**Hand-over note: room-service delivery robot**

I visited a supplier of service robots to hotel groups. Its hotels lose night staff to errands: water, towels, a late meal. It wants a robot that carries one order in a single compartment behind a powered door, from the front desk to the guest's room. It will take 2,000 a year. It is a mid-priced product. The robot is leased by the month, so it must look good in a lobby and be quick to repair, but nobody pays for show.

What it must do:

- Carry 10 kg, and take a box 230 wide, 220 deep and 240 mm high. Guests, some in wheelchairs, reach the goods between 0.5 and 1.0 m above the floor.
- Share small lifts with people: at most 550 mm wide and 1.1 m high, turning on the spot inside a 600 mm circle.
- Weigh no more than 55 kg, so that two people can lift it into a van.
- Cruise at 0.8 m/s on the level, and stop from that within 0.5 m.
- Cross 10 mm door sills and 25 mm lift gaps, and climb 1 in 12 ramps with its load.
- Stand still on such a ramp when power fails. Staff must still be able to roll a dead robot away.
- Run for 8 hours at about 60 W on a 24 V supply, then charge itself at a dock within 5 hours.
- Stay upright when someone pushes its top with 50 N.
- Open its door within 4 seconds. The door must never press on a hand with more than 30 N, and when locked it must hold against a 100 N sideways pull.
- Keep a litre of spilt drink away from the electrics.
- Stop when it bumps a shin, and have a stop button that anyone can find.

It works indoors on carpet, tile and stone, and is wiped down daily.

# The design

**What the corridor asks of it**

I plan for 48 kg empty and 58 kg loaded, a weight of 569 N. A 1 in 12 ramp pulls back with 569 × 0.083 = 47 N. Speeding up at 0.5 m/s² adds 29 N and rolling about 11 N, so the wheels must push with 87 N. A 50 N push at the top, 978 mm up, tips with 49 N m. The mass limit leaves room for steel, but it belongs at the bottom.

**Turning inside its own outline**

Two driven wheels stand on the middle line, 360 mm apart, with a swivel castor ahead and one behind. The body then turns inside its own 500 mm circle. Drive wheels 170 mm behind the middle would swing the front through a radius of some 415 mm, well over the limit.

Fixed drive wheels would lose the floor. With the leading castor on a 10 mm sill, the body rises about 5 mm at the axle. So each wheel sits on a trailing arm that moves 14 mm up or down. Springing the castors instead would let a tall body nod.

**Grip that doesn't depend on the load**

Each spring is compressed by 21 mm and gives 80 N. It acts 177 mm from the pivot and the axle 132 mm, so it adds 80 × 177/132 = 107 N at the tyre. Motor and arm add about 43 N. The two tyres carry about 300 N, loaded or empty, and the ramp needs a friction of 87/300 = 0.29. The price is that payload rests on the castors and adds no grip.

Bought hub motors save gearbox and coupling. The ramp takes 87 × 0.0825/2 = 3.6 N m from each, which is rated at 6. Spring-applied brakes of 5 N m hold 2 × 5/0.0825 = 121 N against 47 N when power fails. A hand lever on each hub, under the rim, frees a dead robot.

The tyre runs 38.5 mm outboard of its arm, so the pivot's two bushes, 16 mm apart, see 150 × 38.5/16 = 360 N each. On 90 mm² that is 4 MPa. The pivot is only 41 mm above the floor, so braking takes just 41/132 = 0.31 of its force off the tyres.

**A tall body on a narrow base**

Both castors stand on the centre line, so little but the wheel springs resists a sideways lean: 2 × 6.9 N/mm × 180² = 450 N m/rad. The weight works against them with 471 N × 0.275 m = 130. A 50 N push would lean the body until the arms meet their stops, at more than 4 degrees. A 10 mm steel bar screwed across both arms adds about 3,000 N m/rad. With some give in arms and pins, I expect a lean of 1 to 1.5 degrees. Four small rollers, 14 mm off the floor, catch a sideways or diagonal tip and still clear a sill.

The 6 kg battery lies on an 8 mm steel chassis, which also takes the threads for the running gear. Above come a steel deck, the computer, a steel shelf, the compartment, and an aluminium top plate. Posts carry the loads, so the covers can be thin and come off.

**A door that stays inside**

A hinged door would swing some 260 mm into the guest. A door that lifts clear of a 274 mm opening would reach about 1,170 mm, over the height limit. One that sinks would run into the speaker and the frame below it. So a curved door turns 95 degrees about the robot's own axis, between compartment and shell. The room that it sweeps limits the compartment to 280 mm inside a 410 mm waist.

Steel carriers above and below run on acetal-tyred rollers in curved acetal tracks. A gearmotor drives a 17-tooth pinion on a sector of a 132-tooth wheel, 7.8:1. Its 0.3 N m becomes 2.3 N m at the door. The door group weighs about 1 kg, and getting it to 40 degrees a second takes some 0.1 N m; the rest covers friction. The current limit stands at 4 N m, or 4/0.19 = 21 N at the edge.

A sprung 8 mm bolt takes a hand's pull, so the gears don't. The 100 N pull gives 20 N m, or about 124 N on the bolt. At 6.5 mm above its guide that makes 16 MPa.

**A compartment that holds a spill**

The liner is a one-piece tub. Its mouth starts 43 mm above its floor, so it keeps about 3 litres. Its screws pass the floor on sealing washers. The mouth is 254 mm wide.

**Seeing, and touching gently**

A lidar looks out through a slot at shin height and sees about 266 degrees. A depth camera looks down from the shoulder, and two rangers watch the floor ahead. Lower rim and skirts float on rubber mounts as the bumper, with 15 mm of travel fore and aft and 6 mm sideways. Four switches trip after 1.2 mm.

**Making 2,000 a year**

Most covers are moulded ABS, 3 mm thick. Thermoforming needs cheaper tools, but can't form the screw bosses, claws and tongues that hide the joints. Moulding asks for draft and even walls. Most frame parts are laser-cut sheet, bent where needed, which takes no tools of its own; pressed-in nuts give thin sheet its threads. Arms and clamps are sawn from bar, then drilled or milled. Motors, castors, dampers, battery, computer, sensors and screen are bought.

**Cables**

Motor cables loop from the axles up through the deck, with slack for the arms. One trunk climbs a post inside the lidar's blind wedge to the door board; another climbs on from there, on the side that the door doesn't sweep. Data cables rise behind the liner.

**Building and mending it**

Running gear goes on the chassis first, then battery and boards, deck, computer, shelf with door drive, liner, door and top plate. Rear shell, front shell and cap close it, and skirts and rim come last.

For service, eight screws let the rim down and the skirts slide off. With strap and leads undone, the battery lifts over a 16 mm lip and slides out between pillars 194 mm apart. With the shells off, the lidar lifts out on its own mount, and the door motor comes out downward with its pinion.

**Check against the brief**

- Load and box: the box is met. The mouth is 254 × 274 mm, and there is about 247 mm of depth for a box 230 mm wide. The 10 kg put an average of 98/6 = 16 N on each of the liner's feet; how far its floor sags between them is to be tested.
- Reach: met, 610 to 884 mm.
- Size and turning: met, 500 × 481 × 978 mm, turning in 500 mm.
- Mass: 48 kg estimated; to be weighed. Handholds for lifting it into a van have yet to be worked out, since rim and skirts only float.
- Speed: met, 0.8 m/s cruise, with the motors good for 1.5.
- Stopping: about 0.33 m from 0.8 m/s at a friction of 0.4, with 0.2 s to react; to be tested.
- Ramp: met by calculation. It climbs at 0.6 m/s and speeds up gently, because hard thrust lightens the leading castor.
- Lift gap: a castor needs about 135 × 0.58 = 78 N, within the tyres' 120 N at a friction of 0.4; to be tested.
- Sill: to be tested, and only with a run-up. From rest a castor needs about 135 × 1.33 = 180 N, more than that grip. At 0.25 m/s the robot carries 1.8 J and the lift takes 1.4 J, but the blow costs some of that, which the motors must make up. At the 0.2 m/s allowed near people and blind corners it carries only 1.2 J, so the motors must add more; that speed is to be tested too. Halted against a sill, the robot must back off for a new run-up, which its control has to provide; if the trials fail, it needs larger castors.
- Holding and releasing without power: met.
- Running time: 600 Wh × 0.8/60 W = 8 h, with nothing spare; to be tested, also with an aged pack. If that falls short, the pack must grow.
- Charging: 25 Ah/8 A = 3.1 h plus the slow end, about four; to be tested. Electronics left awake can take 2.5 A of that, and 25/5.5 = 4.5 h plus the slow end comes to more than 5 h, so they must sleep at the dock.
- Push at the top: with the rollers down, the nearest tipping line lies some 150 mm from the middle. That gives 471 × 150/978 = 72 N before it falls, less what it leans; a castor lifts well before that. To be tested.
- Door: 95/40 = 2.4 s, met. Pressing force 21 N, to be tested. Locked pull: the bolt holds it; the door's plastic tongue, which passes it on, is to be tested.
- Spill: missed so far. The tub keeps what is spilt in it, but the door has no seal, only fins, a ledge and a brush, so a splash through the mouth can get past. A gutter under the mouth must catch it and lead it outside, clear of door lock, door motor and boards; its room beside the turning door has to be worked out.
- Bumping: missed so far at cruise, and to be tested at 0.2 m/s and less. Only the part below the blue ring gives. Backing is held to 0.2 m/s, where braking alone uses about 10 of the 15 mm, so the switches must act within about 20 ms. Forward, the sensors must do the work: from 0.8 m/s, braking alone takes 0.17 m. So the lidar must slow the robot to 0.2 m/s before it reaches a person or a blind corner; how dependable scanner and control must be for that has to be worked out, and busy corridors will take longer. Down a ramp, the slope's 47 N stretches the braking from 0.2 m/s to about 17 mm, so the limit there must be 0.1 m/s, both ways.
- Stop button: there are two, wired in series, and either cuts both drive relays and applies the brakes. One stands proud on the slope behind the screen, where the cap's crest partly hides it from someone seated at the door. So the other stands before the screen, on the door side, 0.96 m above the floor and on a face that leans toward the guest. Finding them is to be tested.
- Floors and wiping: not shown. The 11 N of rolling drag and the friction of 0.4 are assumed, and must be measured on carpet, tile and stone. The covers' plastics must be tried with the hotels' cleaners, which can crack them.
- Price: not costed.

To the buyer: the model that follows doesn't yet have the handholds, nor the two changes asked for above, under spill and bumping. Those two hold up its release: no robot should meet guests until they are built in and tried.

design.py (build123d, millimetres) builds the pieces and their assembly, and ends with product, the parts list, where each made piece names the folder of its shop programs. Its other words: bodies: what moves as one, the first standing still; joins: how the copies of a body hold; joints: a tree, each at 0 in the pose drawn; stops: copies that meet at the end of a range; loops: pins that close a linkage; couples: gears, screws, belts and cables; rolls: how it runs on the floor; springs: their two ends; order: each copy with the way it comes from, and how far; show: about six seconds of the product at work; along: threaded on before the wire is fixed; bends: pressed aside as the other moves; carries: the load of its use; yearly: how many are made in a year; spec: the ratings, loads, sizes and flows of such a product; drives: what moves each axis; tools: tool points with their payload; harnesses: wires and cables with their ends, holds and runs, cut to length. Part 1 of 4:

FILE: design.py
"""Hotel delivery robot: two sprung hub motors, two castors, one compartment behind a powered door.
The door faces -y. The robot drives and docks toward +y, where its lidar and camera look."""
import functools
import math

from build123d import *


# ---------------------------------------------------------------- skin
WALL = 3
SEAM = 0.3                      # play between neighbouring covers
SHELL_GAP = 1                   # between the two shells, and over the lower rim
LAP = 8                         # bonded flanges behind the shells
LAP_T = 2
SHUT_OFF = 3                    # edges at which a mould's halves shut on each other lean so many degrees
FAR, HIGH = 300, 1000           # beyond every cover
RIM_Z, RIM_R = 50, 238
BASE_Z, BASE_R = 100, 250
CREASE_D = 2 * BASE_R - 1       # the crease is blunt
BASE_FLAT = 240.5               # a flat at each end of the base
RING_Z, RING_R = 278, 229
BODY_Z, BODY_R = 297, 225
WAIST_Z, WAIST_R = 590, 205
CAP_Z = 900
SHOULDER_Z, SHOULDER_R = 910, 228
CAP_SLOPE = 29
PLATEAU_Z, PLATEAU_TILT = 960, 10
BROW_Y, BROW_END, BROW_CORNER, BROW_LEAN = -179, (122, -155), (166, -167), 12
GRIP_Z0, GRIP_Z1, GRIP_Y, GRIP_END, GRIP_BEVEL = 144, 175, 235, 108, 40  # the grip runs down both sides of the flat, and fades out
FLAT_TOP, FLAT_FOOT = 82, 132   # the widths of the trapezoid that it leaves standing
SLOT_Z0, SLOT_Z1, SLOT_END = 320, 350, -40
LIDAR_Y = 160
WEDGE_Y, WEDGE_ANGLE = 156, 47  # the lidar's blind wedge
HOOD_FOOT, HOOD_SCREW_IN, HOOD_SCREW_RUNS = 18, 10.5, (100, 240)
SCOOP_Z0, SCOOP_Z1, SCOOP_R, SCOOP_TILT = 795, 895, 232, 30
CAMERA_Z, CAMERA_TILT, CAMERA_WINDOW = 860, 22, (165, 20)
SONAR_Z, SONAR_PITCH, SONAR_D = 745, 26, 16
PANEL_Z0, PANEL_Z1, PANEL_W = 451, 826, 100
COVER_Z0, COVER_Z1, COVER_W0, COVER_W1 = 402, 471, 152, 100
POCKET_Y = -188                 # floor of the pocket behind the speaker cover
DOOR_SINK = 16                  # the door's face is curved about the axis that it turns on, so its gaps stay as they are
JAMB_SHIFT, JAMB_SWELL = 60, 44  # its surround is flatter than the body: that axis lies further back
DOOR_EDGE = ((132, 613), (137, 745), (147, 878))
DOOR_TOP = (122, 897)
DOOR_BEVEL, BLEND, BROW_BLEND = 29, 8, 30  # the bevel's edge and the door's upper corners are rounded, like the brow
DOOR_GAP, JAMB_W, JAMB_T, DOOR_BACK, REVEAL_X = 2.5, 14, 2.8, -120, 128
SILL_Z0, SILL_Z1 = 564, 582
SCREEN_SIZE, SCREEN_Y, GLASS_T, SCREEN_T = (218, 132), -38, 2, 16
POWER_Y, POWER_SEAT, POWER_HEAD = 72, 28, 22  # the power button stands on a raised ring behind the screen
STOP_Y, STOP_HEAD, STOP_SEAT = 150, (32, 19), (24, 4)  # the stop button stands proud of the slope behind the screen
FRONT_STOP_Y = -125             # a second one stands before the screen, in sight of a guest seated at the door
LENS_R, LENS_W, LENS_ANGLE = 221, 24, 41

# ---------------------------------------------------------------- running gear, mostly
CHASSIS_Z, CHASSIS_T, CHASSIS_R, CHASSIS_END = 72, 8, 234, 216
FLOOR_Z = CHASSIS_Z + CHASSIS_T
WHEEL_D, WHEEL_W, TRACK = 165, 45, 360
AXLE_Z, AXLE_D, AXLE_FLATS = WHEEL_D / 2, 15, 13
HUB_D, HUB_BEARING = 130, (15, 35, 11)  # 6202
MOTOR_LEAD = (112, -6, 102)
LEVER_SIZE, LEVER_TAB, LEVER_SHAFT, LEVER_SWING = (14, 46, 2.5), 10, 6, 35  # the brake's hand release, within a finger's reach under the rim
WHEEL_WELL = (WHEEL_W + 11, WHEEL_D + 18, 12)
GEAR_WELLS = ((102, 162, -31, 70), (127, 162, -62, 0), (200, 215, -14, 14))  # x and y from and to: for axle and damper, spring, release lever
ARM_X, ARM_SIZE, ARM_Y0, ARM_Y1, ARM_SWING = 141.5, 25, -60, 145, 6  # the axle rises and drops 14
PIVOT_Y, PIVOT_Z, PIN_D, BUSH_D = 132, 41, 10, 12  # the arms trail from low pivots: braking takes only 0.31 of its force off the tyres
ARM_TOP, AXLE_TOP = PIVOT_Z + ARM_SIZE / 2, AXLE_Z + AXLE_FLATS / 2
PIN_PLAY, PIN_HEAD, CLIP_GROOVE = 0.04, (14, 2.5), (8, 1.1)  # DIN 6799 size 8
FORK_T, FORK_W, FORK_EYE, FORK_TAIL = 3, 33.6, 11, (20, 101)
PIN_GRIP, PIN_L = FORK_W + 0.5, FORK_W + 4.4
FORK_ENDS, FORK_SCREWS, FORK_DOWELS, DOWEL_SIZE, DOWEL_PLAY = (119, 158), (119, 140), (107, 152), (4, 10), 0.1
CLAMP_L, CLAMP_PITCH, CLAMP_GAP, CLAMP_SLOT = 50, 36, 0.5, 15.1
CLAMP_H = AXLE_TOP - CLAMP_GAP - ARM_TOP
CLAMP_PLATE_T, CLAMP_NOSE = 12, 86
BAR_D, BAR_Y, BAR_FLAT, BAR_PITCH, BAR_THREAD = 10, 106, 31, 12, (5, 12)  # the anti-roll bar adds about 3000 N m/rad to the springs' 450
BAR_FLAT_T, BAR_FLAT_W, BAR_END = 0.4 * BAR_D, 1.96 * BAR_D, ARM_X + ARM_SIZE / 2
BAR_Z = ARM_TOP + BAR_FLAT_T / 2
SPRING_D, SPRING_WIRE, SPRING_COILS, SPRING_FREE, SPRING_FITTED = 22, 2.5, 14, 89, 68  # 108 N and 6.9 N/mm at the wheel
SPRING_Y, SPRING_POCKET = -45, (22.6, 3)
SPRING_Z = ARM_TOP - SPRING_POCKET[1]
SEAT_STEPS = ((24, 3), (16.6, 8), (12, 49))  # diameter, and how far down it reaches
SEAT_THREAD = (5, 11)
TOWER_X, TOWER_W, TOWER_T, TOWER_Y, TOWER_SCREWS = 135, 32, 4, -70, (-91, -111)
TOWER_Z = SPRING_Z + SPRING_FITTED + SEAT_STEPS[0][1]
PAD_SIZE, DROP_PAD_Y = (12, 3), 78.5
DAMPER_D, DAMPER_ROD, DAMPER_L, DAMPER_STROKE, DAMPER_Y, DAMPER_LEAN = 12, 4, 105, 25, 32, 33
DAMPER_MOUTH, DAMPER_PISTON = 28, (60, 64)  # from the rod's eye
SHOULDER_SIZE, SHOULDER_THREAD, EYE_THREAD = (6, 16), (5, 9.5), (5, 11)  # ISO 7379 6 x 16
DAMPER_X = ARM_X - (ARM_SIZE + SHOULDER_SIZE[1]) / 2
ANCHOR_T, ANCHOR_W, ANCHOR_FOOT, ANCHOR_HOLES = 4, 30, 15, ((9.5, 8), (9.5, -8))  # the damper's bracket
CASTOR_YS, CASTOR_D, CASTOR_W, CASTOR_TRAIL, CASTOR_HOLES = (195, -170), 50, 54, 20, (68, 28)
TIP_AT, TIP_Z, TIP_D, TIP_W, TIP_HOLES = ((80, 180), (152, -135)), 30, 32, 12, 44
PILLAR_D, PILLAR_PITCH, PILLAR_THREAD = 16, (210, 300), (6, 16)
DECK_Z, DECK_T, DECK_R = 272, 3, 210
DECK_TOP = DECK_Z + DECK_T
BUMPER_TRAVEL = (6, 15)         # rim and skirts are the bumper: they give so far in x and y on rubber mounts, and trip a switch at about 20 N
RIM_MOUNT, RIM_STUD, RIM_SCREW_R, RIM_SCREW_ANGLES, RIM_FLANGE_R, RIM_LUG = (10, 20), 6, 213, (33, 76), 232, 18
BUMPER_AT, BUMPER_SIZE, BUMPER_HOLES = (-42, 201), (20, 30, 10), ((7, -5), (-7, -5))
FLANK_X, FLANK_SIZE, FLANK_HOLES = 224, (28, 16, 10), ((11, 0), (-11, 0))
PLUNGER_D, PLUNGER_GAP = 5, 0.4
RING_SCREW_R, RING_SCREW_ANGLES = 203, (40, 75)
TAB_XS, TAB_W, TAB_LAP, TAB_Z = (90, 175), 14, 20, RING_Z - 0.7

# ---------------------------------------------------------------- frame and electrics
SHEET = 2
BATTERY_SIZE, BATTERY_PAD = (154, 220, 135), 3
TRAY_W, TRAY_Y, TRAY_TOP, TRAY_SCREWS = 204, 116, 266, (186, 140)
STRAP_W = 40
STANDOFF_D, STANDOFF_L, BOARD_T, BOARD_INSET, BOARD_SPAN = 4.2, 8, 1.6, 4.5, 150
POWER_BOARD, POWER_BOARD_Z = (180, 90), 216
BASE_BOARD, BASE_BOARD_Z = (110, 70), 128
DOOR_BOARD, DOOR_BOARD_Y = (110, 90), -58
BREAKER_AT, BUSH_HOLE = (116, 172), 12.4
CONTACT_Z, CONTACT_SIZE, CONTACT_T, CONTACT_TAB = (66, 88), (30, 10), 0.8, (6.3, 7)
BLOCK_Y, BLOCK_T, BLOCK_W, BLOCK_Z = BASE_FLAT - 2, 2.5, 44, 57  # the contacts lie 1.2 behind the bumper's face, and give with it
BLOCK_WING_Z, BLOCK_WING_H = 80, 28
DROP_AT, DROP_HOLES, DROP_WINDOW = (-80, -194), 28, (16, 10)
RANGER_AT, RANGER_SPLAY, RANGER_TILT, RANGER_H = (84, 120), 10, 20, 14  # they see the floor 940 ahead of the leading castor
RANGER_SIZE, RANGER_HOLES, RANGER_FOOT, RANGER_WINDOW = (29.5, 13, 21.5), 37, (12, -21), (32, 40)
GLOW_X, GLOW_WAY, LIGHT_X, LIGHT_SIZE = 221, (199, 110), 200, (8, 100, 4)
DRIVER_Y, DRIVER_SIZE, DRIVER_HOLES = -55, (150, 97, 31), (138, 60)
DECK_WAYS = ((100, -101.5), (-100, -101.5), (58, 165), (-58, 165))
DECK_TIES = ((42, 75, 90), (-25, 60, 90), (-58, 108, 90), (-42, 92, 90), (-100, 60, 60), (100, 60, 120))  # x, y and the way the cable runs
RANGER_TIES = ((82, 110, 90), (-82, 110, 90))
SHELF_TIES = ((-45, -58, 15), (-50, 105, 0), (-15, -108, -25), (40, -30, 15))
TOP_TIES = ((-125, 45, 40), (-55, 105, 15), (20, 115, 0), (140, 65, -35))
GUSSET_WAY = (-88, 64)
DECK_HOLE, GROMMET_HOLE, SWITCH_HOLE, LEAD_HOLE, TIE_MOUNT_H = 32, 26, 14, 12, 4
LIDAR_SIZE, LIDAR_HOLES, LIDAR_PLAY, MOUNT_T, MOUNT_TAIL, MOUNT_SCREW = (60, 82), 46, 1.5, 3, (40, 52), (13, -44)
SPACER_L = 42
POST, POST_THREAD, DATUM_HOLE = 20, (5, 13), 4.3
POST_X, POST_YS = 100, (-130, 10)
UPPER_POSTS = ((85, 150), (-85, 150), (-161, 40), (-158, -75))  # none where the door sweeps
SHELF_Z, SHELF_T, SHELF_R = 540, 3, 189
SHELF_TOP = SHELF_Z + SHELF_T
SHELF_WAYS, SWITCH_WAYS = ((-162, -5), (-30, 156), (30, 156)), ((48, 112), (-128, -50))
TOP_Z, TOP_T, TOP_R = 906.5, 3, 212
TOP_WAYS = ((-170, 0), (-52, 156))
GUSSET_X, GUSSET_Y, GUSSET_Z, GUSSET_H, GUSSET_EDGE = POST_X + POST / 2, 144, 455, 166, 136
GUSSET_SCREW_PITCH, BRACKET_SCREW_X, BRACKET_SCREW_PITCH = 130, 125, 70
WING_Y, WING_H, SHELL_SCREW_X, INSERT_SIZE = 80, 38, 176, (5, 8)  # the gussets' wings carry the rear shell near its open side
INSERT_HEAD = (7.1, 0.8)  # wings and soffit bear on the inserts' heads, so the screws clamp metal only
FAN_Y, FAN_SIZE, FAN_HOLES = 85, (60, 15), 50
COMPUTER_Y, COMPUTER_Z, COMPUTER_SIZE, COMPUTER_HOLES, CRADLE_PITCH = -60, 440, (150, 110, 45), (164, 70), 60
SPEAKER_Z, SPEAKER_HOLES, SOUND_HOLE = 436, 42, 20
AERIAL_AT, AERIAL_SIZE = ((-30, 825), (30, 700), (60, 825)), (18, 80, 5)  # on the liner's back, clear of the steel frame
POCKET_SCREWS = ((52, 414), (-52, 414), (36, 459), (-36, 459))
HORN_SCREW, HORN_Y = (180, 890), -112  # the soffit ties the front shell's two horns, and hangs them on the top plate
SOFFIT_STUD, SOFFIT_STANDOFF, SOFFIT_R, SOFFIT_TAB = (150, -126), (7.1, 6), (156, 221.5), 12
JAMB_TONGUE = (135, 147)
CLAW_ZS, PANEL_CLAW_ZS, CLAW_SIZE = (410, 860), (550, 720), (5, 7, 1.2)  # depth, lap and thickness at the tip
SPRUE_HOLE = (0, 465.5, 8)
MAGNET_SIZE = (6, 3)
CAMERA_AT, CAMERA_SIZE, CAMERA_HOLES, CAMERA_SCREW_Y = (0, 193, 865), (124, 29, 26), 50, 196
SONAR_Y, SONAR_HOLES = UPPER_POSTS[0][1] + POST / 2, 58
CAP_SCREW, CAP_SCREW_Z, NOTCH_W = (90, 104.5), TOP_Z + TOP_T + SPACER_L + WALL, 12
BUTTON_D, SEAL_SIZE, SEAL_FITTED, PEG_AT, PEG_D = 16, (20, 1), 0.8, (170, -40), 16

# ---------------------------------------------------------------- compartment and door drive
LINER_W, LINER_R, LINER_BACK, LINER_Z0, LINER_Z1, LINER_DRAFT, LINER_MOUTH = 280, 165, 132, 567, 884, 0.75, 254
FIN_Z, FIN_TIPS = 618, (-123, -128.5)  # fins close the gaps beside the mouth: y of the right one's tip, below and above
REVEAL = ((-136.5, -113, -132), (-151.5, -110, -142.5))  # the left one steps round the door's lip: x, root and tip, below and above
REVEAL_LEAN = 20
LIP_R = (182, 189.5)            # the door's lip reaches in to the right fin, below and above
LEDGE_R, BRUSH_Z, BRUSH_ANGLE = 185.5, 608, 52
LINER_FEET = ((50, 50), (-50, 50), (25, -70), (-25, -70), (-98, 85), (0, 112))
DOOR_SWING = 95
RAIL_R, RAIL_H, RAIL_PLAY, RAIL_LUG_R, RAIL_LUGS = 140, 11, 0.3, 123, (-67, -32, 32, 67)
ROLLER_D, ROLLER_STUD, ROLLER_ANGLE, BUFFER_D = 16, 5, 25, 12
BUFFER_ANGLE = DOOR_SWING / 2 + ROLLER_ANGLE + 2 * math.degrees(math.asin((ROLLER_D + BUFFER_D) / 4 / RAIL_R))
CARRIER_Z, CARRIER_T = SHELF_TOP + RAIL_H, 3
TONGUE_Y, TONGUE_W, TONGUE_SCREW, LINTEL_SCREW = -177, 72, (24, 590), (30, -163)
MODULE, PINION_TEETH, RACK_TEETH, BACKLASH, MESH_PLAY, RACK_H = 1.5, 17, 132, 0.3, 0.25, 7
RACK_GAPS = 22                  # each side of the middle
RACK_SCREW_R, RACK_SCREW_ANGLES = 89, (-48, 0, 48)
ARC_SLOT = (4.2, 3.1)           # holds track and rack to their radius, and lets them shrink along it
PINION_R, PINION_ANGLE, PINION_Z = MODULE * (PINION_TEETH + RACK_TEETH) / 2 + MESH_PLAY, 20 * 360 / RACK_TEETH, SHELF_TOP + 2
SHAFT_D, SHAFT_FLAT, GEARBOX_SIZE, GEARBOX_PILOT, GEARBOX_HOLES = 6, 2.5, (28, 72), 12, ((10, 0), (0, 10), (-10, 0), (0, -10))
PINION_H, PINION_FLANGE, PINION_PLAY, PINION_WAY = 8, (31.5, 1.5), 0.08, 35
PLATE_HOLES, PLATE_SLOT = ((-10, 23), (-10, -23)), 6.5  # the mesh is set by sliding the motor plate
BOLT_D, BOLT_STROKE, LOCK_SIZE = 8, 6, (25, 38)
LOCK_AT = ((TONGUE_W + BOLT_D) / 2 + 0.5, -161)
SWITCH_R, SWITCH_ANGLE, SWITCH_SIZE, SWITCH_HOLES = 116, 80, (18, 30.5, 10), ((6, 9), (-6, 9))  # at each end the carrier covers 12 of it, 1 above

PITCH = {3: 0.5, 4: 0.7, 5: 0.8, 6: 1}
CLEAR = {3: 3.4, 4: 4.5, 5: 5.5, 6: 6.6}
CLINCH = {3: 4.2, 4: 5.4}       # holes for self-clinching nuts
CLINCH_BODY = {3: (6.3, 1.5), 4: (7.9, 2)}
WASHER_SIZE = (4.3, 9, 0.8)     # ISO 7089 M4
BUTTON_HEAD = {3: (5.7, 1.65, 2), 4: (7.6, 2.2, 2.5), 5: (9.5, 2.75, 3), 6: (10.5, 3.3, 4)}  # ISO 7380: head, height, key
PAN_HEAD = {2.9: (5.5, 2.4)}

SIDES = (1, -1)
BOTTOM = (Align.CENTER, Align.CENTER, Align.MIN)
TOP = (Align.CENTER, Align.CENTER, Align.MAX)
CUT, KEEP = Mode.SUBTRACT, Mode.INTERSECT


def sin(a):
    return math.sin(math.radians(a))


def cos(a):
    return math.cos(math.radians(a))


def tan(a):
    return math.tan(math.radians(a))


def both(*points):
    """The points and their mirror images in x."""
    return [(s * p[0], *p[1:]) for p in points for s in SIDES]


def polar(r, a):
    return r * cos(a), r * sin(a)


def swung(r, a):
    """The point a degrees round from the door's middle, the way the door opens."""
    return polar(r, a - 90)


def grid(dx, dy, x=0, y=0):
    return [(x + i * dx / 2, y + j * dy / 2) for j in SIDES for i in SIDES]


def carried(places, points):
    """Where points of a piece lie in plan, at each of its places."""
    return [tuple((at * Pos(x, y)).position)[:2] for at in places for x, y in points]


def board_holes(size, x=0, y=0):
    dx, dy = size[0] - 2 * BOARD_INSET, size[1] - 2 * BOARD_INSET
    return grid(dx, dy, x, y) + [(x, y + s * dy / 2) for s in SIDES if dx > BOARD_SPAN]


# ---------------------------------------------------------------- hole patterns that pieces share
PILLARS = grid(*PILLAR_PITCH)
CASTORS = [(0, y) for y in CASTOR_YS]
CASTOR_SCREWS = [p for at in CASTORS for p in grid(*CASTOR_HOLES, *at)]
TIPS = both(*TIP_AT)
TIP_SCREWS = [(x, y + s * TIP_HOLES / 2) for x, y in TIPS for s in SIDES]
FORK_FEET = both(*[(ARM_X, y) for y in FORK_SCREWS])
DOWELS = both(*[(ARM_X, y) for y in FORK_DOWELS])
TOWER_FEET = both(*[(TOWER_X, y) for y in TOWER_SCREWS])
BAR_SCREWS = both(*[(ARM_X + s * BAR_PITCH / 2, BAR_Y) for s in SIDES])
DAMPER_AXIS = (0, sin(DAMPER_LEAN), cos(DAMPER_LEAN))
DAMPER_TOP = (DAMPER_Y + DAMPER_L * DAMPER_AXIS[1], PIVOT_Z + DAMPER_L * DAMPER_AXIS[2])
ANCHORS = [Pos(s * (DAMPER_X - SHOULDER_SIZE[1] / 2), DAMPER_TOP[0], FLOOR_Z) * Rot(0, 0, 90 - 90 * s) for s in SIDES]
ANCHOR_FEET = carried(ANCHORS, ANCHOR_HOLES)
STRAP_SCREWS = both((TRAY_SCREWS[0] / 2, 0))
DROP_SCREWS = [(DROP_AT[0] + s * DROP_HOLES / 2, DROP_AT[1]) for s in SIDES]
BUMPERS = [Rot(0, 0, a) * Pos(*BUMPER_AT, FLOOR_Z) for a in (0, 180)]
FLANKS = [Pos(s * FLANK_X, 0, FLOOR_Z) * Rot(0, 0, -90 * s) for s in SIDES]
BUMPER_SCREWS = carried(BUMPERS, BUMPER_HOLES) + carried(FLANKS, FLANK_HOLES)
RANGERS = [Pos(s * RANGER_AT[0], RANGER_AT[1], SLOT_Z1 + WALL) * Rot(0, 0, -s * RANGER_SPLAY) for s in SIDES]
RANGER_BACK = Plane((0, 0, RANGER_H), x_dir=(-1, 0, 0), z_dir=(0, cos(RANGER_TILT), -sin(RANGER_TILT)))
RANGER_EARS = both((RANGER_HOLES / 2, 0))
RANGER_FEET = carried(RANGERS, both(RANGER_FOOT))
RIM_SCREWS = both(*[polar(RIM_SCREW_R, s * a) for a in RIM_SCREW_ANGLES for s in SIDES])
RING_SCREWS = both(*[polar(RING_SCREW_R, s * a) for a in RING_SCREW_ANGLES for s in SIDES])
HOOD_SCREWS = both(*[(run * sin(WEDGE_ANGLE) - HOOD_SCREW_IN * cos(WEDGE_ANGLE), WEDGE_Y - run * cos(WEDGE_ANGLE) - HOOD_SCREW_IN * sin(WEDGE_ANGLE))
                     for run in HOOD_SCREW_RUNS])
LIDAR_SCREWS = grid(LIDAR_HOLES, LIDAR_HOLES, 0, LIDAR_Y)
MOUNT_SCREWS = carried([Pos(0, LIDAR_Y)], both(MOUNT_SCREW))
DRIVER_SCREWS = grid(*DRIVER_HOLES, 0, DRIVER_Y)
DECK_NUTS = RING_SCREWS + HOOD_SCREWS + DRIVER_SCREWS + MOUNT_SCREWS
LOWER_POSTS = both(*[(POST_X, y) for y in POST_YS])
GUSSET_SCREW_ZS = [GUSSET_Z - s * GUSSET_SCREW_PITCH / 2 for s in SIDES]
SHELL_SCREWS = grid(2 * SHELL_SCREW_X, GUSSET_H - WING_H, 0, GUSSET_Z)
BRACKET_SCREWS = grid(2 * BRACKET_SCREW_X, BRACKET_SCREW_PITCH, 0, GUSSET_Z)
SPEAKER_SCREWS = grid(SPEAKER_HOLES, SPEAKER_HOLES, 0, SPEAKER_Z)
CAMERA_FEET = both((CAMERA_HOLES / 2, CAMERA_SCREW_Y))
STOP_FACE = Plane((0, STOP_Y, SHOULDER_Z + (SHOULDER_R - STOP_Y) * tan(CAP_SLOPE)), x_dir=(1, 0, 0), z_dir=(0, sin(CAP_SLOPE), cos(CAP_SLOPE))).offset(0.5)
CAP_SCREWS = both(CAP_SCREW)
CAP_PEGS = both(PEG_AT)
SOFFIT_Z = TOP_Z - SOFFIT_STANDOFF[1]
RAIL_SCREWS = [swung(RAIL_LUG_R, DOOR_SWING / 2 + a) for a in RAIL_LUGS]
BUFFERS = [swung(RAIL_R, DOOR_SWING / 2 + s * BUFFER_ANGLE) for s in SIDES]
MID_SWING = Rot(0, 0, DOOR_SWING / 2 - 90)
SWITCHES = [MID_SWING * Rot(0, 0, s * SWITCH_ANGLE) * Pos(SWITCH_R, 0, SHELF_TOP) * Rot(0, 0, 90 - 90 * s) for s in SIDES]
SWITCH_SCREWS = carried(SWITCHES, SWITCH_HOLES)
ROLLERS = [swung(RAIL_R, s * ROLLER_ANGLE) for s in SIDES]
RACK_SCREWS = [swung(RACK_SCREW_R, a) for a in RACK_SCREW_ANGLES]
PINION_AT = swung(PINION_R, PINION_ANGLE)
DOOR_DRIVE = Pos(*PINION_AT, SHELF_Z - SHEET) * Rot(0, 0, PINION_ANGLE - 90)
GEARBOX_SCREWS = carried([DOOR_DRIVE], GEARBOX_HOLES)
PLATE_SCREWS = carried([DOOR_DRIVE], PLATE_HOLES)
CAMERA_BACK = Plane(CAMERA_AT, x_dir=(-1, 0, 0), z_dir=(0, cos(CAMERA_TILT), -sin(CAMERA_TILT))).offset(-CAMERA_SIZE[2])


# ================================================================ features
def level(z):
    return Plane.XY.offset(z)


def across(y):
    """The upright plane at y, drawn on in x and z; its normal is -y."""
    return Plane.XZ.offset(-y)


def along(x):
    """The upright plane at x, drawn on in y and z; its normal is +x."""
    return Plane.YZ.offset(x)


def block(x0, x1, y0, y1, z0, z1, mode=Mode.ADD):
    with Locations(((x0 + x1) / 2, (y0 + y1) / 2, (z0 + z1) / 2)):
        Box(abs(x1 - x0), abs(y1 - y0), abs(z1 - z0), mode=mode)


def rounds(plane, points, d, length, taper=0, mode=Mode.ADD):
    """Round bosses on the plane; a positive taper narrows them away from it."""
    with BuildPart() as tool:
        with BuildSketch(plane):
            with Locations(*points):
                Circle(d / 2)
        extrude(amount=length, taper=taper)
    add(tool.part, mode=mode)


def holes(plane, points, d, depth, taper=0):
    rounds(plane, points, d, depth, taper, CUT)


def boss(plane, point, d, length, skin, mode=Mode.ADD):
    """A drafted boss, or its bore, that runs from the plane into a curved wall."""
    with BuildPart() as tool:
        rounds(plane, [point], d, length, 0.6 if mode == CUT else -0.6)
        add(skin, mode=KEEP)
    add(tool.part, mode=mode)


def tapped(plane, d, depth):
    """A blind thread, and the core hole beyond it."""
    holes(plane, [(0, 0)], d, depth)
    holes(plane, [(0, 0)], d - PITCH[d], depth + 3 * PITCH[d])


def tie_slots(places, t):
    """A pair of slots for each cable tie."""
    with BuildPart() as tool:
        with BuildSketch():
            with Locations(*[Pos(x, y) * Rot(0, 0, angle) for x, y, angle in places]), GridLocations(0, 8, 1, 2):
                SlotOverall(7, 3)
        extrude(amount=t)
    add(tool.part, mode=CUT)


def arc_slots(r, angles, t):
    """Screw slots along an arc about the robot's axis."""
    with BuildPart() as tool:
        with BuildSketch():
            with Locations(*[Rot(0, 0, a) * Pos(r, 0) for a in angles]):
                SlotOverall(*ARC_SLOT, rotation=90)
        extrude(amount=t)
    add(tool.part, mode=CUT)


def lofted(*sections):
    """The solid between polygons, each given as its plane and its corners."""
    with BuildPart() as part:
        for plane, corners in sections:
            with BuildSketch(plane):
                Polygon(*corners, align=None)
        loft(ruled=True)
    return part.part


def folded(plane, corners, t, width, radius=1):
    """A strip t thick whose middle runs through the corners, bent with an inside radius of radius x t."""
    with BuildPart() as part:
        with BuildSketch(plane):
            with BuildLine():
                FilletPolyline(*corners, radius=(radius + 0.5) * t)
            trace(line_width=t)
        extrude(amount=width / 2, both=True)
    return part.part


def turned(*outline):
    """The solid that an outline (r, z) sweeps about z."""
    with BuildPart() as part:
        with BuildSketch(Plane.XZ):
            with BuildLine():
                Polyline(*outline, close=True)
            make_face()
        revolve(axis=Axis.Z)
    return part.part


def drum(*rows):
    """A full solid of revolution through rows (r, z)."""
    return turned((0, rows[0][1]), *rows, (0, rows[-1][1]))


# ================================================================ the skin that the covers are cut from
WAIST_ARC = Edge.make_three_point_arc((BODY_R, BODY_Z), (WAIST_R, WAIST_Z), (SHOULDER_R, SHOULDER_Z))
PLATEAU = Plane((0, 0, PLATEAU_Z), x_dir=(1, 0, 0), z_dir=(0, -sin(PLATEAU_TILT), cos(PLATEAU_TILT)))
POWER_FACE = PLATEAU.shift_origin(PLATEAU.from_local_coords((0, POWER_Y))).offset(STOP_SEAT[1] - WALL)
FRONT_FACE = PLATEAU.shift_origin(PLATEAU.from_local_coords((0, FRONT_STOP_Y))).offset(STOP_SEAT[1] - WALL)


def body_r(z):
    return WAIST_ARC.arc_center.X - math.sqrt(WAIST_ARC.radius ** 2 - (z - WAIST_ARC.arc_center.Y) ** 2)


def skirt_r(z):
    return BASE_R + (RING_R - BASE_R) * (z - BASE_Z) / (RING_Z - BASE_Z)


def rim_r(z):
    return BASE_R + (RIM_R - BASE_R) * (z - BASE_Z) / (RIM_Z - BASE_Z)


@functools.cache
def waist(depth, z0=200, z1=1000, y=0):
    """The waisted body, so deep under its skin."""
    points = [(body_r(z) - depth, z) for z in (z0, (z0 + z1) / 2, z1)]
    with BuildPart() as part:
        with BuildSketch(across(y)):
            with BuildLine():
                ThreePointArc(*points)
                Polyline(points[2], (0, z1), (0, z0), points[0])
            make_face()
        revolve(axis=Axis((0, y, 0), (0, 0, 1)))
    return part.part


def patch(tool, outer, inner):
    """What lies of the tool between two skins."""
    with BuildPart() as part:
        add(tool)
        add(outer, mode=KEEP)
        add(inner, mode=CUT)
    return part.part


def prism(sketch, plane, amount, taper=0):
    with BuildPart() as part:
        with BuildSketch(plane):
            add(sketch)
        extrude(amount=amount, taper=taper)
    return part.part


def door_outline(grow, z0, open_top=False):
    """The door seen from the front, wider by grow; with open_top its sides run on upward."""
    (x0, low), (x1, z1), (x2, z2) = [(x + grow, z) for x, z in DOOR_EDGE]
    top = (x2 + 4, z2 + 40) if open_top else (DOOR_TOP[0] + grow * 0.3, DOOR_TOP[1] + grow * 1.3)
    z2 += 0 if open_top else grow * 0.6
    with BuildSketch() as sketch:
        with BuildLine():
            for s in SIDES:
                ThreePointArc((s * x0, z0), (s * x1, z1), (s * x2, z2))
            Polyline((x2, z2), top, (-top[0], top[1]), (-x2, z2))
            Line((-x0, z0), (x0, z0))
        make_face()
        fillet(sketch.vertices().group_by(Axis.Y)[0], 3 + grow / 2)
        if not open_top:
            fillet([corner for corner in sketch.vertices() if corner.Y > z1], BLEND + grow)
    return sketch.sketch


def cover_outline(grow):
    with BuildSketch() as sketch:
        Polygon((-COVER_W0 / 2, COVER_Z0), (COVER_W0 / 2, COVER_Z0), (COVER_W1 / 2, COVER_Z1), (-COVER_W1 / 2, COVER_Z1), align=None)
        fillet(sketch.vertices(), 8)
        if grow:
            offset(amount=grow)
    return sketch.sketch


def panel_outline(grow):
    y, z0, z1 = PANEL_W / 2 + grow, PANEL_Z0 - grow, PANEL_Z1 + grow
    lean = y * tan(SHUT_OFF)
    with BuildSketch() as sketch:
        Polygon((0, z0), (y, z0 + lean), (y, z1 - lean), (0, z1), (-y, z1 - lean), (-y, z0 + lean), align=None)
        fillet([corner for corner in sketch.vertices() if abs(corner.X) > y / 2], 20 + grow)
    return sketch.sketch


def window_outline(grow):
    with BuildSketch() as sketch:
        with Locations((0, CAMERA_Z)):
            RectangleRounded(CAMERA_WINDOW[0] + 2 * grow, CAMERA_WINDOW[1] + 2 * grow, 8 + grow)
    return sketch.sketch


def lens_outline(grow):
    """A crescent along the shoulder, blunt at its tips."""
    a = LENS_ANGLE + grow / 4
    outer = [((LENS_R + min(grow, SEAM)) * cos(t), (LENS_R + min(grow, SEAM)) * sin(t)) for t in (-a, 0, a)]
    inner = [((LENS_R - w - grow) * cos(t), (LENS_R - w - grow) * sin(t)) for t, w in ((a, 8), (0, LENS_W), (-a, 8))]
    with BuildSketch() as sketch:
        with BuildLine():
            ThreePointArc(*outer)
            Line(outer[2], inner[0])
            ThreePointArc(*inner)
            Line(inner[2], outer[0])
        make_face()
        fillet(sketch.vertices(), 1.5)
    return sketch.sketch


@functools.cache
def base_slab(depth):
    """The room between the base's two flats, which lean in from the crease."""
    y = BASE_FLAT - depth
    with BuildPart() as part:
        with BuildSketch(Plane.YZ):
            Polygon((2 - y, 0), (y - 2, 0), (y, BASE_Z), (y, 2 * FAR), (-y, 2 * FAR), (-y, BASE_Z), align=None)
        extrude(amount=FAR, both=True)
    return part.part


def skirt_grip(depth):
    floor, flat, top = depth - GRIP_Y, depth - BASE_FLAT, GRIP_Z1 + depth / 2
    with BuildPart() as part:
        with BuildSketch(Plane.YZ):
            Polygon((floor - 15, GRIP_END), (flat, GRIP_END), (floor, GRIP_Z0), (floor, top), (floor - 15, top + 15 * tan(GRIP_BEVEL)), align=None)
        extrude(amount=FAR, both=True)
        with BuildSketch(across(flat - 1)):
            Polygon((-FLAT_FOOT / 2, BASE_Z), (FLAT_FOOT / 2, BASE_Z), (FLAT_TOP / 2, GRIP_Z0), (-FLAT_TOP / 2, GRIP_Z0), align=None)
            if depth:
                offset(amount=-depth / 2)
            fillet(vertices().group_by(Axis.Y)[-1], 6)
        extrude(amount=-10, taper=-GRIP_BEVEL, mode=CUT)
    return part.part


@functools.cache
def skirt_body(depth, z0, z1):
    with BuildPart() as part:
        add(drum((skirt_r(z0) - depth, z0), (skirt_r(z1) - depth, z1)))
        rounds(level(0), [(0, 0)], CREASE_D, HIGH, mode=KEEP)
        add(base_slab(depth), mode=KEEP)
        add(skirt_grip(depth), mode=CUT)
    return part.part


@functools.cache
def rear_body(depth):
    """The body less the camera's scoop: a cone that looks down, over a trough that looks up."""
    lip = Plane((0, body_r(SCOOP_Z0), SCOOP_Z0), x_dir=(1, 0, 0), z_dir=(0, -cos(SCOOP_TILT), sin(SCOOP_TILT)))
    cone = [(body_r(SCOOP_Z1) + (z - SCOOP_Z1) * tan(CAMERA_TILT) - depth / cos(CAMERA_TILT), z) for z in (SCOOP_Z0 - 20, SHOULDER_Z)]
    with BuildPart() as scoop:
        add(turned(*cone, (BASE_R, SHOULDER_Z), (BASE_R, SCOOP_Z0 - 20)))
        block(-FAR, FAR, 100, FAR, 0, 1000, KEEP)
        with BuildSketch(lip):
            with Locations((0, SCOOP_R)):
                Circle(SCOOP_R + depth)
        extrude(amount=FAR, both=True, mode=KEEP)
    with BuildPart() as part:
        add(waist(depth))
        add(scoop.part, mode=CUT)
    return part.part


@functools.cache
def door_body(depth):
    """The door's face with its top bevel."""
    z0, z1 = DOOR_EDGE[2][1], DOOR_TOP[1]
    r, run = body_r(z0) - DOOR_SINK, DOOR_BEVEL / (z1 - z0)
    sink = depth * math.hypot(1, run)
    with BuildPart() as part:
        add(waist(DOOR_SINK + depth, 500, 950))
        add(drum((r + 20 * run - sink, 490), (r + 20 * run - sink, z0 - 20), (r - (z1 - depth - z0) * run - sink, z1 - depth)), mode=KEEP)
        fillet(part.edges().filter_by(lambda edge: edge.is_closed).sort_by(Axis.Z)[-2], BLEND - depth)
    return part.part


def brow_outline(depth):
    """The cap's front in plan: the brow over the door, and a facet out to each shoulder."""
    (x0, y0), (x1, y1) = BROW_END, BROW_CORNER
    end = (FAR, y0 + depth + (y1 - y0) * (FAR - x0) / (x1 - x0))
    with BuildSketch() as sketch:
        with BuildLine():
            ThreePointArc((-x0, y0 + depth), (0, BROW_Y + depth), (x0, y0 + depth))
            Polyline((x0, y0 + depth), end, (FAR, FAR), (-FAR, FAR), (-FAR, end[1]), (-x0, y0 + depth))
        make_face()
        fillet([corner for corner in sketch.vertices() if abs(corner.X) < x1], BROW_BLEND)
    return sketch.sketch


def brow_body(depth):
    with BuildPart() as part:
        for rise in (-420, 100):
            with BuildSketch(level(CAP_Z + rise)):
                add(brow_outline(depth + rise * tan(BROW_LEAN)))
        loft(ruled=True)
    return part.part


@functools.cache
def surround_body(depth):
    """Jambs a step before the door's face, an apron flush with it in the middle, and the sill that runs out from them to the body."""
    r = body_r(SILL_Z1) + JAMB_SWELL - depth
    z0, z1 = SILL_Z0 + 4 - depth / 2, SILL_Z1 - depth / 2
    with BuildPart() as part:
        with BuildSketch(level(z0)):
            Circle(WAIST_R + 2 - depth)
        with BuildSketch(level(z1 + 1)):
            with Locations((0, JAMB_SHIFT)):
                Circle(r - 0.5)
        loft(ruled=True)
        add(drum((WAIST_R + 2 - depth, 500), (WAIST_R + 2 - depth, z0)))
        add(waist(depth - JAMB_SWELL, z0 + 1, 950, JAMB_SHIFT))
        add(brow_body(depth), mode=KEEP)
    return part.part


@functools.cache
def cap_body(depth, z0=CAP_Z - 5):
    """A low cone, cut by the screen's plateau and the brow."""
    r, z = SHOULDER_R - depth, SHOULDER_Z - depth * 0.6
    with BuildPart() as part:
        add(drum((r + (z - z0) * tan(1), z0), (r, z), (r - 150, z + 150 * tan(CAP_SLOPE))))
        split(bisect_by=PLATEAU.offset(-depth), keep=Keep.BOTTOM)
        fillet(part.faces().sort_by(Axis.Z)[-1].edges(), 20 - depth)
        add(brow_body(depth), mode=KEEP)
        fillet([edge for edge in part.edges() if (edge @ 0.5).Y < BROW_END[1] + 10 and edge.bounding_box().min.Z > SHOULDER_Z + 5], BLEND - depth)
    return part.part


def shell_tongue():
    """The step at the top of both shells, which the cap's rim closes round."""
    r = SHOULDER_R - WALL - SEAM
    return turned((r - 2.5, CAP_Z - 3.3), (r + 1, CAP_Z - 3.3), (r + 1, CAP_Z - 1), (r, CAP_Z - 1), (r, CAP_Z + 5), (r - 2.5, CAP_Z + 5))


def wedge_outline(depth):
    """The lidar's blind wedge in plan, so far inside its edges."""
    apex = WEDGE_Y - depth / sin(WEDGE_ANGLE)
    with BuildSketch() as sketch:
        Polygon((0, apex), (-FAR, apex - FAR / tan(WEDGE_ANGLE)), (-FAR, -FAR), (FAR, -FAR), (FAR, apex - FAR / tan(WEDGE_ANGLE)), align=None)
    return sketch.sketch


def wedge_body(depth):
    """The wedge, its walls leaning out toward the top."""
    with BuildPart() as part:
        for rise in (-40, 80):
            with BuildSketch(level(SLOT_Z0 + rise)):
                add(wedge_outline(depth - rise * tan(3)))
        loft(ruled=True)
    return part.part


def side_notches():
    """What both shells give up along their seam: the side panels' places and the slanted ends of the lidar slot."""
    with BuildPart() as part:
        with BuildSketch(Plane.YZ):
            add(panel_outline(0.7 * SHELL_GAP))
            Polygon((SLOT_END, SLOT_Z0 - SLOT_END * tan(SHUT_OFF)), (0, SLOT_Z0), (0, SLOT_Z1), (SLOT_END, SLOT_Z0 + 5), align=None)
        extrude(amount=FAR, both=True)
    return part.part


def speaker_pocket(depth):
    return prism(cover_outline(depth), across(POCKET_Y + depth), 80, -1)


def inlay(outline, plane, amount, skin, lap=LAP, draft=0):
    """A flush panel with a flange behind the wall that it is let into."""
    with BuildPart() as part:
        add(patch(prism(outline(lap), plane, amount), skin(WALL), skin(WALL + LAP_T)))
        add(prism(outline(-2), plane, amount), mode=CUT)
        add(patch(prism(outline(0), plane, amount, draft), skin(0), skin(WALL)))
    return part.part


# ================================================================ covers
def insert_bosses(points, y, length):
    """Bosses on a shell's wall for threaded inserts whose heads end at y"""
    seat = across(y - math.copysign(INSERT_HEAD[1], length))
    for point in points:
        boss(seat, point, 2 * INSERT_SIZE[0], length, waist(1))
        boss(seat, point, CLEAR[4], length, waist(WALL + 0.2), CUT)
    holes(seat, points, INSERT_SIZE[0], math.copysign(INSERT_SIZE[1] + 1, length))


def seam_claw(s, edge, z, depth):
    """A drafted rib on the rear shell whose nose reaches behind its neighbour's edge"""
    x, (reach, lap, t) = math.sqrt((body_r(z) - depth) ** 2 - edge ** 2) - SEAM, CLAW_SIZE
    tip, throat, tail = edge - lap, edge + SHELL_GAP / 2, edge + 60
    corners = [(x - 1, tip), (x - reach, tip), (x - reach - 1, tail), (x + LAP, tail), (x + LAP, throat), (x + 0.1, throat)]
    with BuildPart() as part:
        with BuildSketch(level(z)):
            Polygon(*[(s * u, y) for u, y in corners][::-s], align=None)
        extrude(amount=WALL, both=True)
        with BuildSketch(Plane.YZ):
            with Locations((tail, z)):
                Trapezoid(t + 2 * (tail - tip) * tan(0.6), tail - tip, 89.4, rotation=90, align=(Align.CENTER, Align.MIN))
        extrude(amount=FAR, both=True, mode=KEEP)
        add(waist(1), mode=KEEP)
    return part.part


def make_front_shell():
    with BuildPart() as part:
        add(waist(0, BODY_Z, CAP_Z - SEAM))
        add(waist(WALL), mode=CUT)
        add(shell_tongue())
        block(-FAR, FAR, -FAR, -SHELL_GAP / 2, 0, HIGH, KEEP)
        add(prism(door_outline(JAMB_W + SEAM, SILL_Z0 - SEAM, True), across(0), FAR), mode=CUT)
        add(side_notches(), mode=CUT)
        add(speaker_pocket(WALL) & waist(1))
        add(speaker_pocket(0), mode=CUT)
        with BuildSketch(across(POCKET_Y + WALL)):  # screw and sound holes
            with Locations(*POCKET_SCREWS):
                Circle(2.6)
            with Locations(*SPEAKER_SCREWS):
                Circle(4)
            with Locations((0, SPEAKER_Z)):
                Circle(SOUND_HOLE / 2)
                with PolarLocations(19, 8):
                    Circle(5)
            with Locations(SPRUE_HOLE[:2]):
                Circle(SPRUE_HOLE[2] / 2)
        extrude(amount=WALL, mode=CUT)
        insert_bosses(both(HORN_SCREW), HORN_Y, 40)
    return part.part


def make_rear_shell():
    with BuildPart() as part:
        add(rear_body(0))
        add(rear_body(WALL), mode=CUT)
        block(-FAR, FAR, -FAR, FAR, SLOT_Z1, CAP_Z - SEAM, KEEP)
        add(shell_tongue())
        block(-FAR, FAR, SHELL_GAP / 2, FAR, 0, HIGH, KEEP)
        add(side_notches(), mode=CUT)
        add(prism(window_outline(SEAM), across(FAR), FAR), mode=CUT)
        holes(across(FAR), both((SONAR_PITCH / 2, SONAR_Z)), SONAR_D + 1, FAR)
        insert_bosses(SHELL_SCREWS, WING_Y, -55)
        for zs, edge, depth in ((CLAW_ZS, -SHELL_GAP / 2, WALL), (PANEL_CLAW_ZS, PANEL_W / 2 + LAP, WALL + LAP_T)):
            add([seam_claw(s, edge, z, depth) for z in zs for s in SIDES])
    return part.part


def make_side_panel():
    return inlay(panel_outline, along(0), FAR, waist)


def make_camera_window():
    return inlay(window_outline, across(175), -60, rear_body, LAP / 2, 0.7)


def make_shoulder_lens():
    return inlay(lens_outline, level(SHOULDER_Z - 5), 30, cap_body, LAP / 2, 0.7)


def make_speaker_cover():
    seat = POCKET_Y - BUTTON_HEAD[4][1]
    with BuildPart() as part:
        add(patch(prism(cover_outline(-SEAM), across(0), FAR), waist(0), waist(WALL)))
        for x, z in POCKET_SCREWS:  # a magnet over each screw head
            length = math.sqrt((body_r(z) - WALL) ** 2 - x ** 2) + seat
            boss(across(seat), (x, z), 9, length + 6, waist(1))
            holes(across(seat), [(x, z)], MAGNET_SIZE[0] + 0.1, MAGNET_SIZE[1])
            holes(across(seat), [(x, z)], 4.6, length - 1, 0.5)
        with BuildSketch(across(0)):  # sound holes
            with Locations((0, SPEAKER_Z)):
                for ring in range(1, 5):
                    with PolarLocations(6 * ring, 6 * ring):
                        Circle(0.8)
        extrude(amount=FAR, mode=CUT)
    return part.part


def sill_ledge():
    """Fills the corners behind the apron, up to the way of the door's tongue"""
    with BuildPart() as part:
        with BuildSketch(across(-LEDGE_R - 5)):
            with Locations((0, BRUSH_Z)):
                Rectangle(2 * (DOOR_EDGE[0][0] + JAMB_W) + LAP, WALL)
        extrude(amount=-80, taper=0.6)
        add(surround_body(1), mode=KEEP)
        add(waist(WALL + LAP_T / 2), mode=KEEP)
        holes(level(0), [(0, 0)], 2 * LEDGE_R, HIGH)
    return part.part


def doorway(grow, draft):
    """The opening for the door, drafted along y."""
    gap = DOOR_GAP + SEAM + grow
    return prism(door_outline(gap, DOOR_EDGE[0][1] - gap), across(DOOR_BACK), 100, draft)


def jamb_reveals():
    """Both jambs run back to the door's way."""
    with BuildPart() as part:
        add(patch(doorway(JAMB_T - 2 * SEAM, -0.6), surround_body(1), door_body(-DOOR_GAP)))
        with BuildSketch(across(DOOR_BACK)):
            Rectangle(2 * REVEAL_X, 2 * HIGH)
        extrude(amount=100, taper=0.6, mode=CUT)
    return part.part


def jamb_tongues():
    """Each jamb ends in a tongue between the cap's brow and the soffit's edge"""
    front, back = WALL + SEAM, WALL + SEAM + LAP_T
    with BuildPart() as part:
        for s in SIDES:
            block(s * JAMB_TONGUE[0], s * JAMB_TONGUE[1], -FAR, DOOR_BACK, CAP_Z - 2.5, SOFFIT_Z + SHEET + 1)
        add(brow_body(1) - brow_body(back), mode=KEEP)
        add(drum((FAR, CAP_Z - SEAM), (FAR, SHOULDER_Z)) - brow_body(front), mode=CUT)
    return part.part


def make_door_surround():
    def front(grow, draft=0.6):
        return prism(door_outline(JAMB_W + grow + SEAM, SILL_Z0 - grow - SEAM, True), across(-120), 100, draft)

    with BuildPart() as part:
        add(patch(front(LAP - SEAM, 0), waist(WALL), waist(WALL + LAP_T)))
        add(patch(front(0), surround_body(1), waist(WALL + LAP_T)))
        add(front(-2), mode=CUT)
        block(-FAR, FAR, -FAR, 0, 0, CAP_Z - 5, KEEP)
        add(patch(front(0), surround_body(0), surround_body(JAMB_T)))
        add(jamb_reveals())
        block(-FAR, FAR, -FAR, 0, 0, CAP_Z - SEAM, KEEP)
        add(doorway(0, 0.6), mode=CUT)
        add(sill_ledge())
        add(jamb_tongues())
    return part.part


def door_lip():
    """A drafted rib behind the door's closing edge; it keeps fingers from behind the open door"""
    (x0, z0), _, (x1, z1) = DOOR_EDGE
    return lofted(*[(across(y), [(side - x0, z0 + end), (WALL - side - x0, z0 + end), (WALL - side - x1 + 1, z1 - end), (side - x1 + 1, z1 - end)])
                    for y, side, end in ((-160, 0, 6), (-115, 0.5, 8))])


def make_door():
    z0, z1 = DOOR_EDGE[0][1], DOOR_TOP[1]
    with BuildPart() as part:
        block(-TONGUE_W / 2, TONGUE_W / 2, -FAR, TONGUE_Y, z0, z0 + WALL)  # the tongue that is screwed to the lower carrier
        add(door_body(1), mode=KEEP)
        block(-TONGUE_W / 2, TONGUE_W / 2, TONGUE_Y - WALL, TONGUE_Y, CARRIER_Z + 6, z0)
        add(patch(prism(door_outline(0, z0), across(DOOR_BACK), FAR), door_body(0), door_body(WALL)))
        add(patch(door_lip(), door_body(1), drum((LIP_R[0], FIN_Z), (LIP_R[1], LINER_Z1))))
        holes(level(z1), [(0, 0)], 2 * RAIL_R + 30, -WALL)
        holes(level(z1), both(LINTEL_SCREW), CLEAR[4], -WALL)
        holes(across(TONGUE_Y), both(TONGUE_SCREW), CLEAR[4], WALL)
    return part.part


def screen_outline(grow):
    with BuildSketch() as sketch:
        with Locations((0, SCREEN_Y)):
            RectangleRounded(SCREEN_SIZE[0] + 2 * grow, SCREEN_SIZE[1] + 2 * grow, max(5 + grow, 2))
    return sketch.sketch


def screw_notches(depth):
    """The cap's screws lie in notches that are open down the slope, so nothing stands in them"""
    with BuildPart() as part:
        with BuildSketch(level(CAP_SCREW_Z - depth)):
            with Locations(*[Pos(x, y) * Rot(0, 0, math.degrees(math.atan2(y, x))) * Pos(NOTCH_W, 0) for x, y in CAP_SCREWS]):
                SlotCenterToCenter(2 * NOTCH_W, NOTCH_W + 2 * depth)
        extrude(amount=20, taper=-5)
    return part.part

def make_top_cap():
    with BuildPart() as part:
        add(cap_body(0, CAP_Z))
        add(cap_body(WALL), mode=CUT)
        with BuildSketch(level(SHOULDER_Z - 1)):
            with PolarLocations(0, 2):
                add(lens_outline(SEAM))
        extrude(amount=50, mode=CUT)
        add(prism(screen_outline(2), PLATEAU.offset(-GLASS_T - WALL), GLASS_T + WALL - 1, -PLATEAU_TILT - 1))  # the ledge under the glass
        add(prism(screen_outline(0.6), PLATEAU.offset(-GLASS_T), 5, -PLATEAU_TILT - 1), mode=CUT)
        add(prism(screen_outline(-8), level(CAP_Z), 100), mode=CUT)
        add(screw_notches(WALL) & cap_body(WALL / 2))
        add(screw_notches(0), mode=CUT)
        holes(level(CAP_SCREW_Z), CAP_SCREWS, 5, -WALL)
        for face in (POWER_FACE, FRONT_FACE):
            rounds(-face, [(0, 0)], POWER_SEAT, 1.5, -45)
        for face in (-STOP_FACE, STOP_FACE.offset(-STOP_SEAT[1])):  # flat seats for the stop button and its nut
            rounds(face, [(0, 0)], STOP_SEAT[0], 1.5, -45)
        for face in (STOP_FACE, POWER_FACE, FRONT_FACE):
            holes(face, [(0, 0)], BUTTON_D + 0.5, -STOP_SEAT[1])
        for x, y in CAP_PEGS:  # pegs that push into grommets in the top plate
            boss(level(TOP_Z - 3), (x, y), PEG_D, 45, cap_body(WALL / 2))
            boss(level(TOP_Z - 3), (x, y), PEG_D - 2.4, 45, cap_body(WALL), CUT)
    return part.part


def lidar_outline(grow):
    """The lidar's base and its mount's tail, about the lidar's axis."""
    side, (width, length) = LIDAR_SIZE[0] + 2 * grow, MOUNT_TAIL
    with BuildSketch() as sketch:
        RectangleRounded(side, side, 6 + grow)
        RectangleRounded(width + 2 * grow, length + grow, 4 + grow, align=(Align.CENTER, Align.MAX))
    return sketch.sketch


def lidar_way():
    """The lidar lifts out through tray and hood on its mount"""
    return prism(lidar_outline(LIDAR_PLAY), Plane((0, LIDAR_Y, SLOT_Z0 - WALL)), LIDAR_SIZE[1], -0.6)


def make_lidar_tray():
    with BuildPart() as part:
        add(waist(0, BODY_Z, SLOT_Z0))
        rounds(level(BODY_Z), [(0, 0)], 2 * (BODY_R - SEAM), HIGH, mode=KEEP)
        add(waist(WALL, BODY_Z, SLOT_Z0 - WALL), mode=CUT)
        block(-FAR, FAR, SEAM / 2, FAR, 0, HIGH, KEEP)
        rounds(level(SLOT_Z0), [(0, 0)], 2 * (body_r(SLOT_Z0) - WALL - 2 * SEAM), -WALL)
        add(prism(wedge_outline(HOOD_FOOT), level(0), HIGH), mode=CUT)
        add(lidar_way(), mode=CUT)
        holes(level(SLOT_Z0), HOOD_SCREWS, 5, -WALL)
    return part.part


def make_lidar_hood():
    r = body_r(SLOT_Z1 + WALL) - WALL - 2 * SEAM
    with BuildPart() as part:
        block(-FAR, FAR, -FAR, FAR, SLOT_Z0, SLOT_Z1)
        add(wedge_body(0), mode=KEEP)
        block(-FAR, FAR, -FAR, FAR, SLOT_Z1, SLOT_Z1 + WALL)
        add(drum((r, SLOT_Z0), (r, SLOT_Z1 + WALL)), mode=KEEP)
        add(wedge_body(WALL) & drum((BASE_R, SLOT_Z0 + WALL), (BASE_R, HIGH)), mode=CUT)
        add(prism(wedge_outline(HOOD_FOOT), level(0), HIGH), mode=CUT)
        add(lidar_way(), mode=CUT)
        holes(level(SLOT_Z0), HOOD_SCREWS, 5, WALL)
        holes(level(SLOT_Z1), RANGER_FEET, CLEAR[3], WALL)
        with BuildSketch(*[Plane(at) for at in RANGERS]):  # the floor rangers look out through the slot
            with Locations((0, (RANGER_H + WALL / 2) / tan(RANGER_TILT))):
                RectangleRounded(*RANGER_WINDOW, 3)
        extrude(amount=-WALL, mode=CUT)
    return part.part


def make_ring_half():
    top, inner, lip = BODY_R + 1, RING_SCREW_R - 7, BODY_R - WALL - 1
    screws = [p for p in RING_SCREWS if p[1] < 0]
    with BuildPart() as part:
        add(turned((RING_R, RING_Z), (RING_R, RING_Z + 2), (top, BODY_Z), (lip, BODY_Z), (lip - 0.2, BODY_Z + 5), (lip - 1.8, BODY_Z + 5), (lip - 2, BODY_Z),
                   (inner, BODY_Z), (inner, BODY_Z - WALL), (top - WALL + 0.5, BODY_Z - WALL), (RING_R - WALL, RING_Z)))
        block(-FAR, FAR, -FAR, -SEAM / 2, 0, HIGH, KEEP)
        rounds(level(DECK_TOP), screws, 9, BODY_Z - DECK_TOP - 1, -1)
        holes(level(DECK_TOP), screws, 5.4, BODY_Z - DECK_TOP, 0.6)
    return part.part


def skirt_tongue(depth, z0, z1):
    """The step under the skirt, which the lower rim closes round."""
    return drum(*[(rim_r(z) - WALL - SEAM - depth, z) for z in (z0, z1)]) & base_slab(WALL + SEAM + depth)


def make_skirt_half():
    """The service cover: with the lower rim let down, it slides off and bares battery, boards and suspension."""
    foot = BASE_Z + SHELL_GAP
    with BuildPart() as part:
        for x in TAB_XS:  # drafted tabs that hang it on the deck, and slide there as the bumper gives
            root, edge = [-math.sqrt(r ** 2 - (x - TAB_W / 2) ** 2) for r in (RING_R, DECK_R)]
            tip = TAB_LAP - math.sqrt(DECK_R ** 2 - x ** 2)
            low = DECK_TOP - (edge - root) * tan(0.6)
            with BuildSketch(across(root)):
                with Locations(*both((x, (low + TAB_Z) / 2))):
                    Rectangle(TAB_W, TAB_Z - low)
            extrude(amount=root - tip, taper=0.6)
        add(skirt_body(1, BASE_Z, RING_Z), mode=KEEP)
        add(skirt_body(0, foot, TAB_Z) - skirt_body(WALL, foot + WALL, RING_Z))
        add(skirt_tongue(0, BASE_Z - 5, foot + 1))
        add(skirt_tongue(2.5, BASE_Z - 6, foot + 4), mode=CUT)
        block(-BLOCK_W / 2 - 1, BLOCK_W / 2 + 1, WALL - BASE_FLAT, 0, RIM_Z, foot + WALL, CUT)  # the tongue passes the contact block
        block(-FAR, FAR, -FAR, -SEAM / 2, 0, HIGH, KEEP)
    return part.part


def rim_body(depth):
    return drum((rim_r(RIM_Z + depth) - depth, RIM_Z + depth), (BASE_R - depth, BASE_Z)) & base_slab(depth)


def rim_notch():
    """The contact block's place in the rim."""
    with BuildSketch() as sketch:
        with Locations((0, BLOCK_Z)):
            Trapezoid(BLOCK_W + 2.6, 50, 90 - SHUT_OFF, rotation=180, align=(Align.CENTER, Align.MAX))
    return prism(sketch.sketch, across(FAR), FAR - CHASSIS_R)


def make_lower_rim():
    seat = CHASSIS_Z - RIM_MOUNT[1]
    with BuildPart() as part:
        add(rim_body(0))
        rounds(level(RIM_Z), [(0, 0)], CREASE_D, HIGH, mode=KEEP)
        add(rim_body(WALL), mode=CUT)
        with BuildSketch(level(RIM_Z)):  # a flange with a lug for each mount
            Circle(RIM_FLANGE_R)
            with Locations(*[Rot(0, 0, math.degrees(math.atan2(y, x))) * Pos(RIM_FLANGE_R, 0) for x, y in RIM_SCREWS]):
                SlotCenterToCenter(2 * (RIM_FLANGE_R - RIM_SCREW_R), RIM_LUG, mode=CUT)
        extrude(amount=WALL, mode=CUT)
        holes(level(seat), RIM_SCREWS, RIM_MOUNT[0] + 1, WALL)
        holes(level(RIM_Z), RIM_SCREWS, 5, WALL)
        add(rim_notch(), mode=CUT)
    return part.part


def make_contact_block():
    """Sunk in the lower rim's notch, and bonded behind its wall by two wings."""
    with BuildPart() as part:
        with BuildSketch(across(BLOCK_Y)):  # wings
            with Locations(*both(((BLOCK_W + LAP - LAP_T) / 2, BLOCK_WING_Z))):
                RectangleRounded(LAP + LAP_T, BLOCK_WING_H, 1.5)
        extrude(amount=2 * BLOCK_T)
        add(base_slab(WALL) - base_slab(WALL + LAP_T), mode=KEEP)
        with BuildSketch(across(BLOCK_Y)):
            with Locations((0, BLOCK_Z + SEAM)):
                Trapezoid(BLOCK_W, BASE_Z - BLOCK_Z - SEAM, 90 - SHUT_OFF, rotation=180, align=(Align.CENTER, Align.MAX))
            with Locations(*both(*[((CONTACT_SIZE[0] - CONTACT_T) / 2 - 0.3, z) for z in CONTACT_Z])):
                Rectangle(2, CONTACT_TAB[0] + 0.4, mode=CUT)
        extrude(amount=BLOCK_T)
    return part.part


def make_charging_contact():
    """A strip whose legs pass through the block and end as solder tags."""
    x, t = (CONTACT_SIZE[0] - CONTACT_T) / 2, CONTACT_T
    with BuildPart() as part:
        add(folded(Plane.XZ, [(-x, -CONTACT_TAB[1]), (-x, t / 2), (x, t / 2), (x, -CONTACT_TAB[1])], t, CONTACT_TAB[0]))
        with BuildSketch():
            RectangleRounded(CONTACT_SIZE[0] - 5, CONTACT_SIZE[1], 1.5)
        extrude(amount=t)
    return part.part
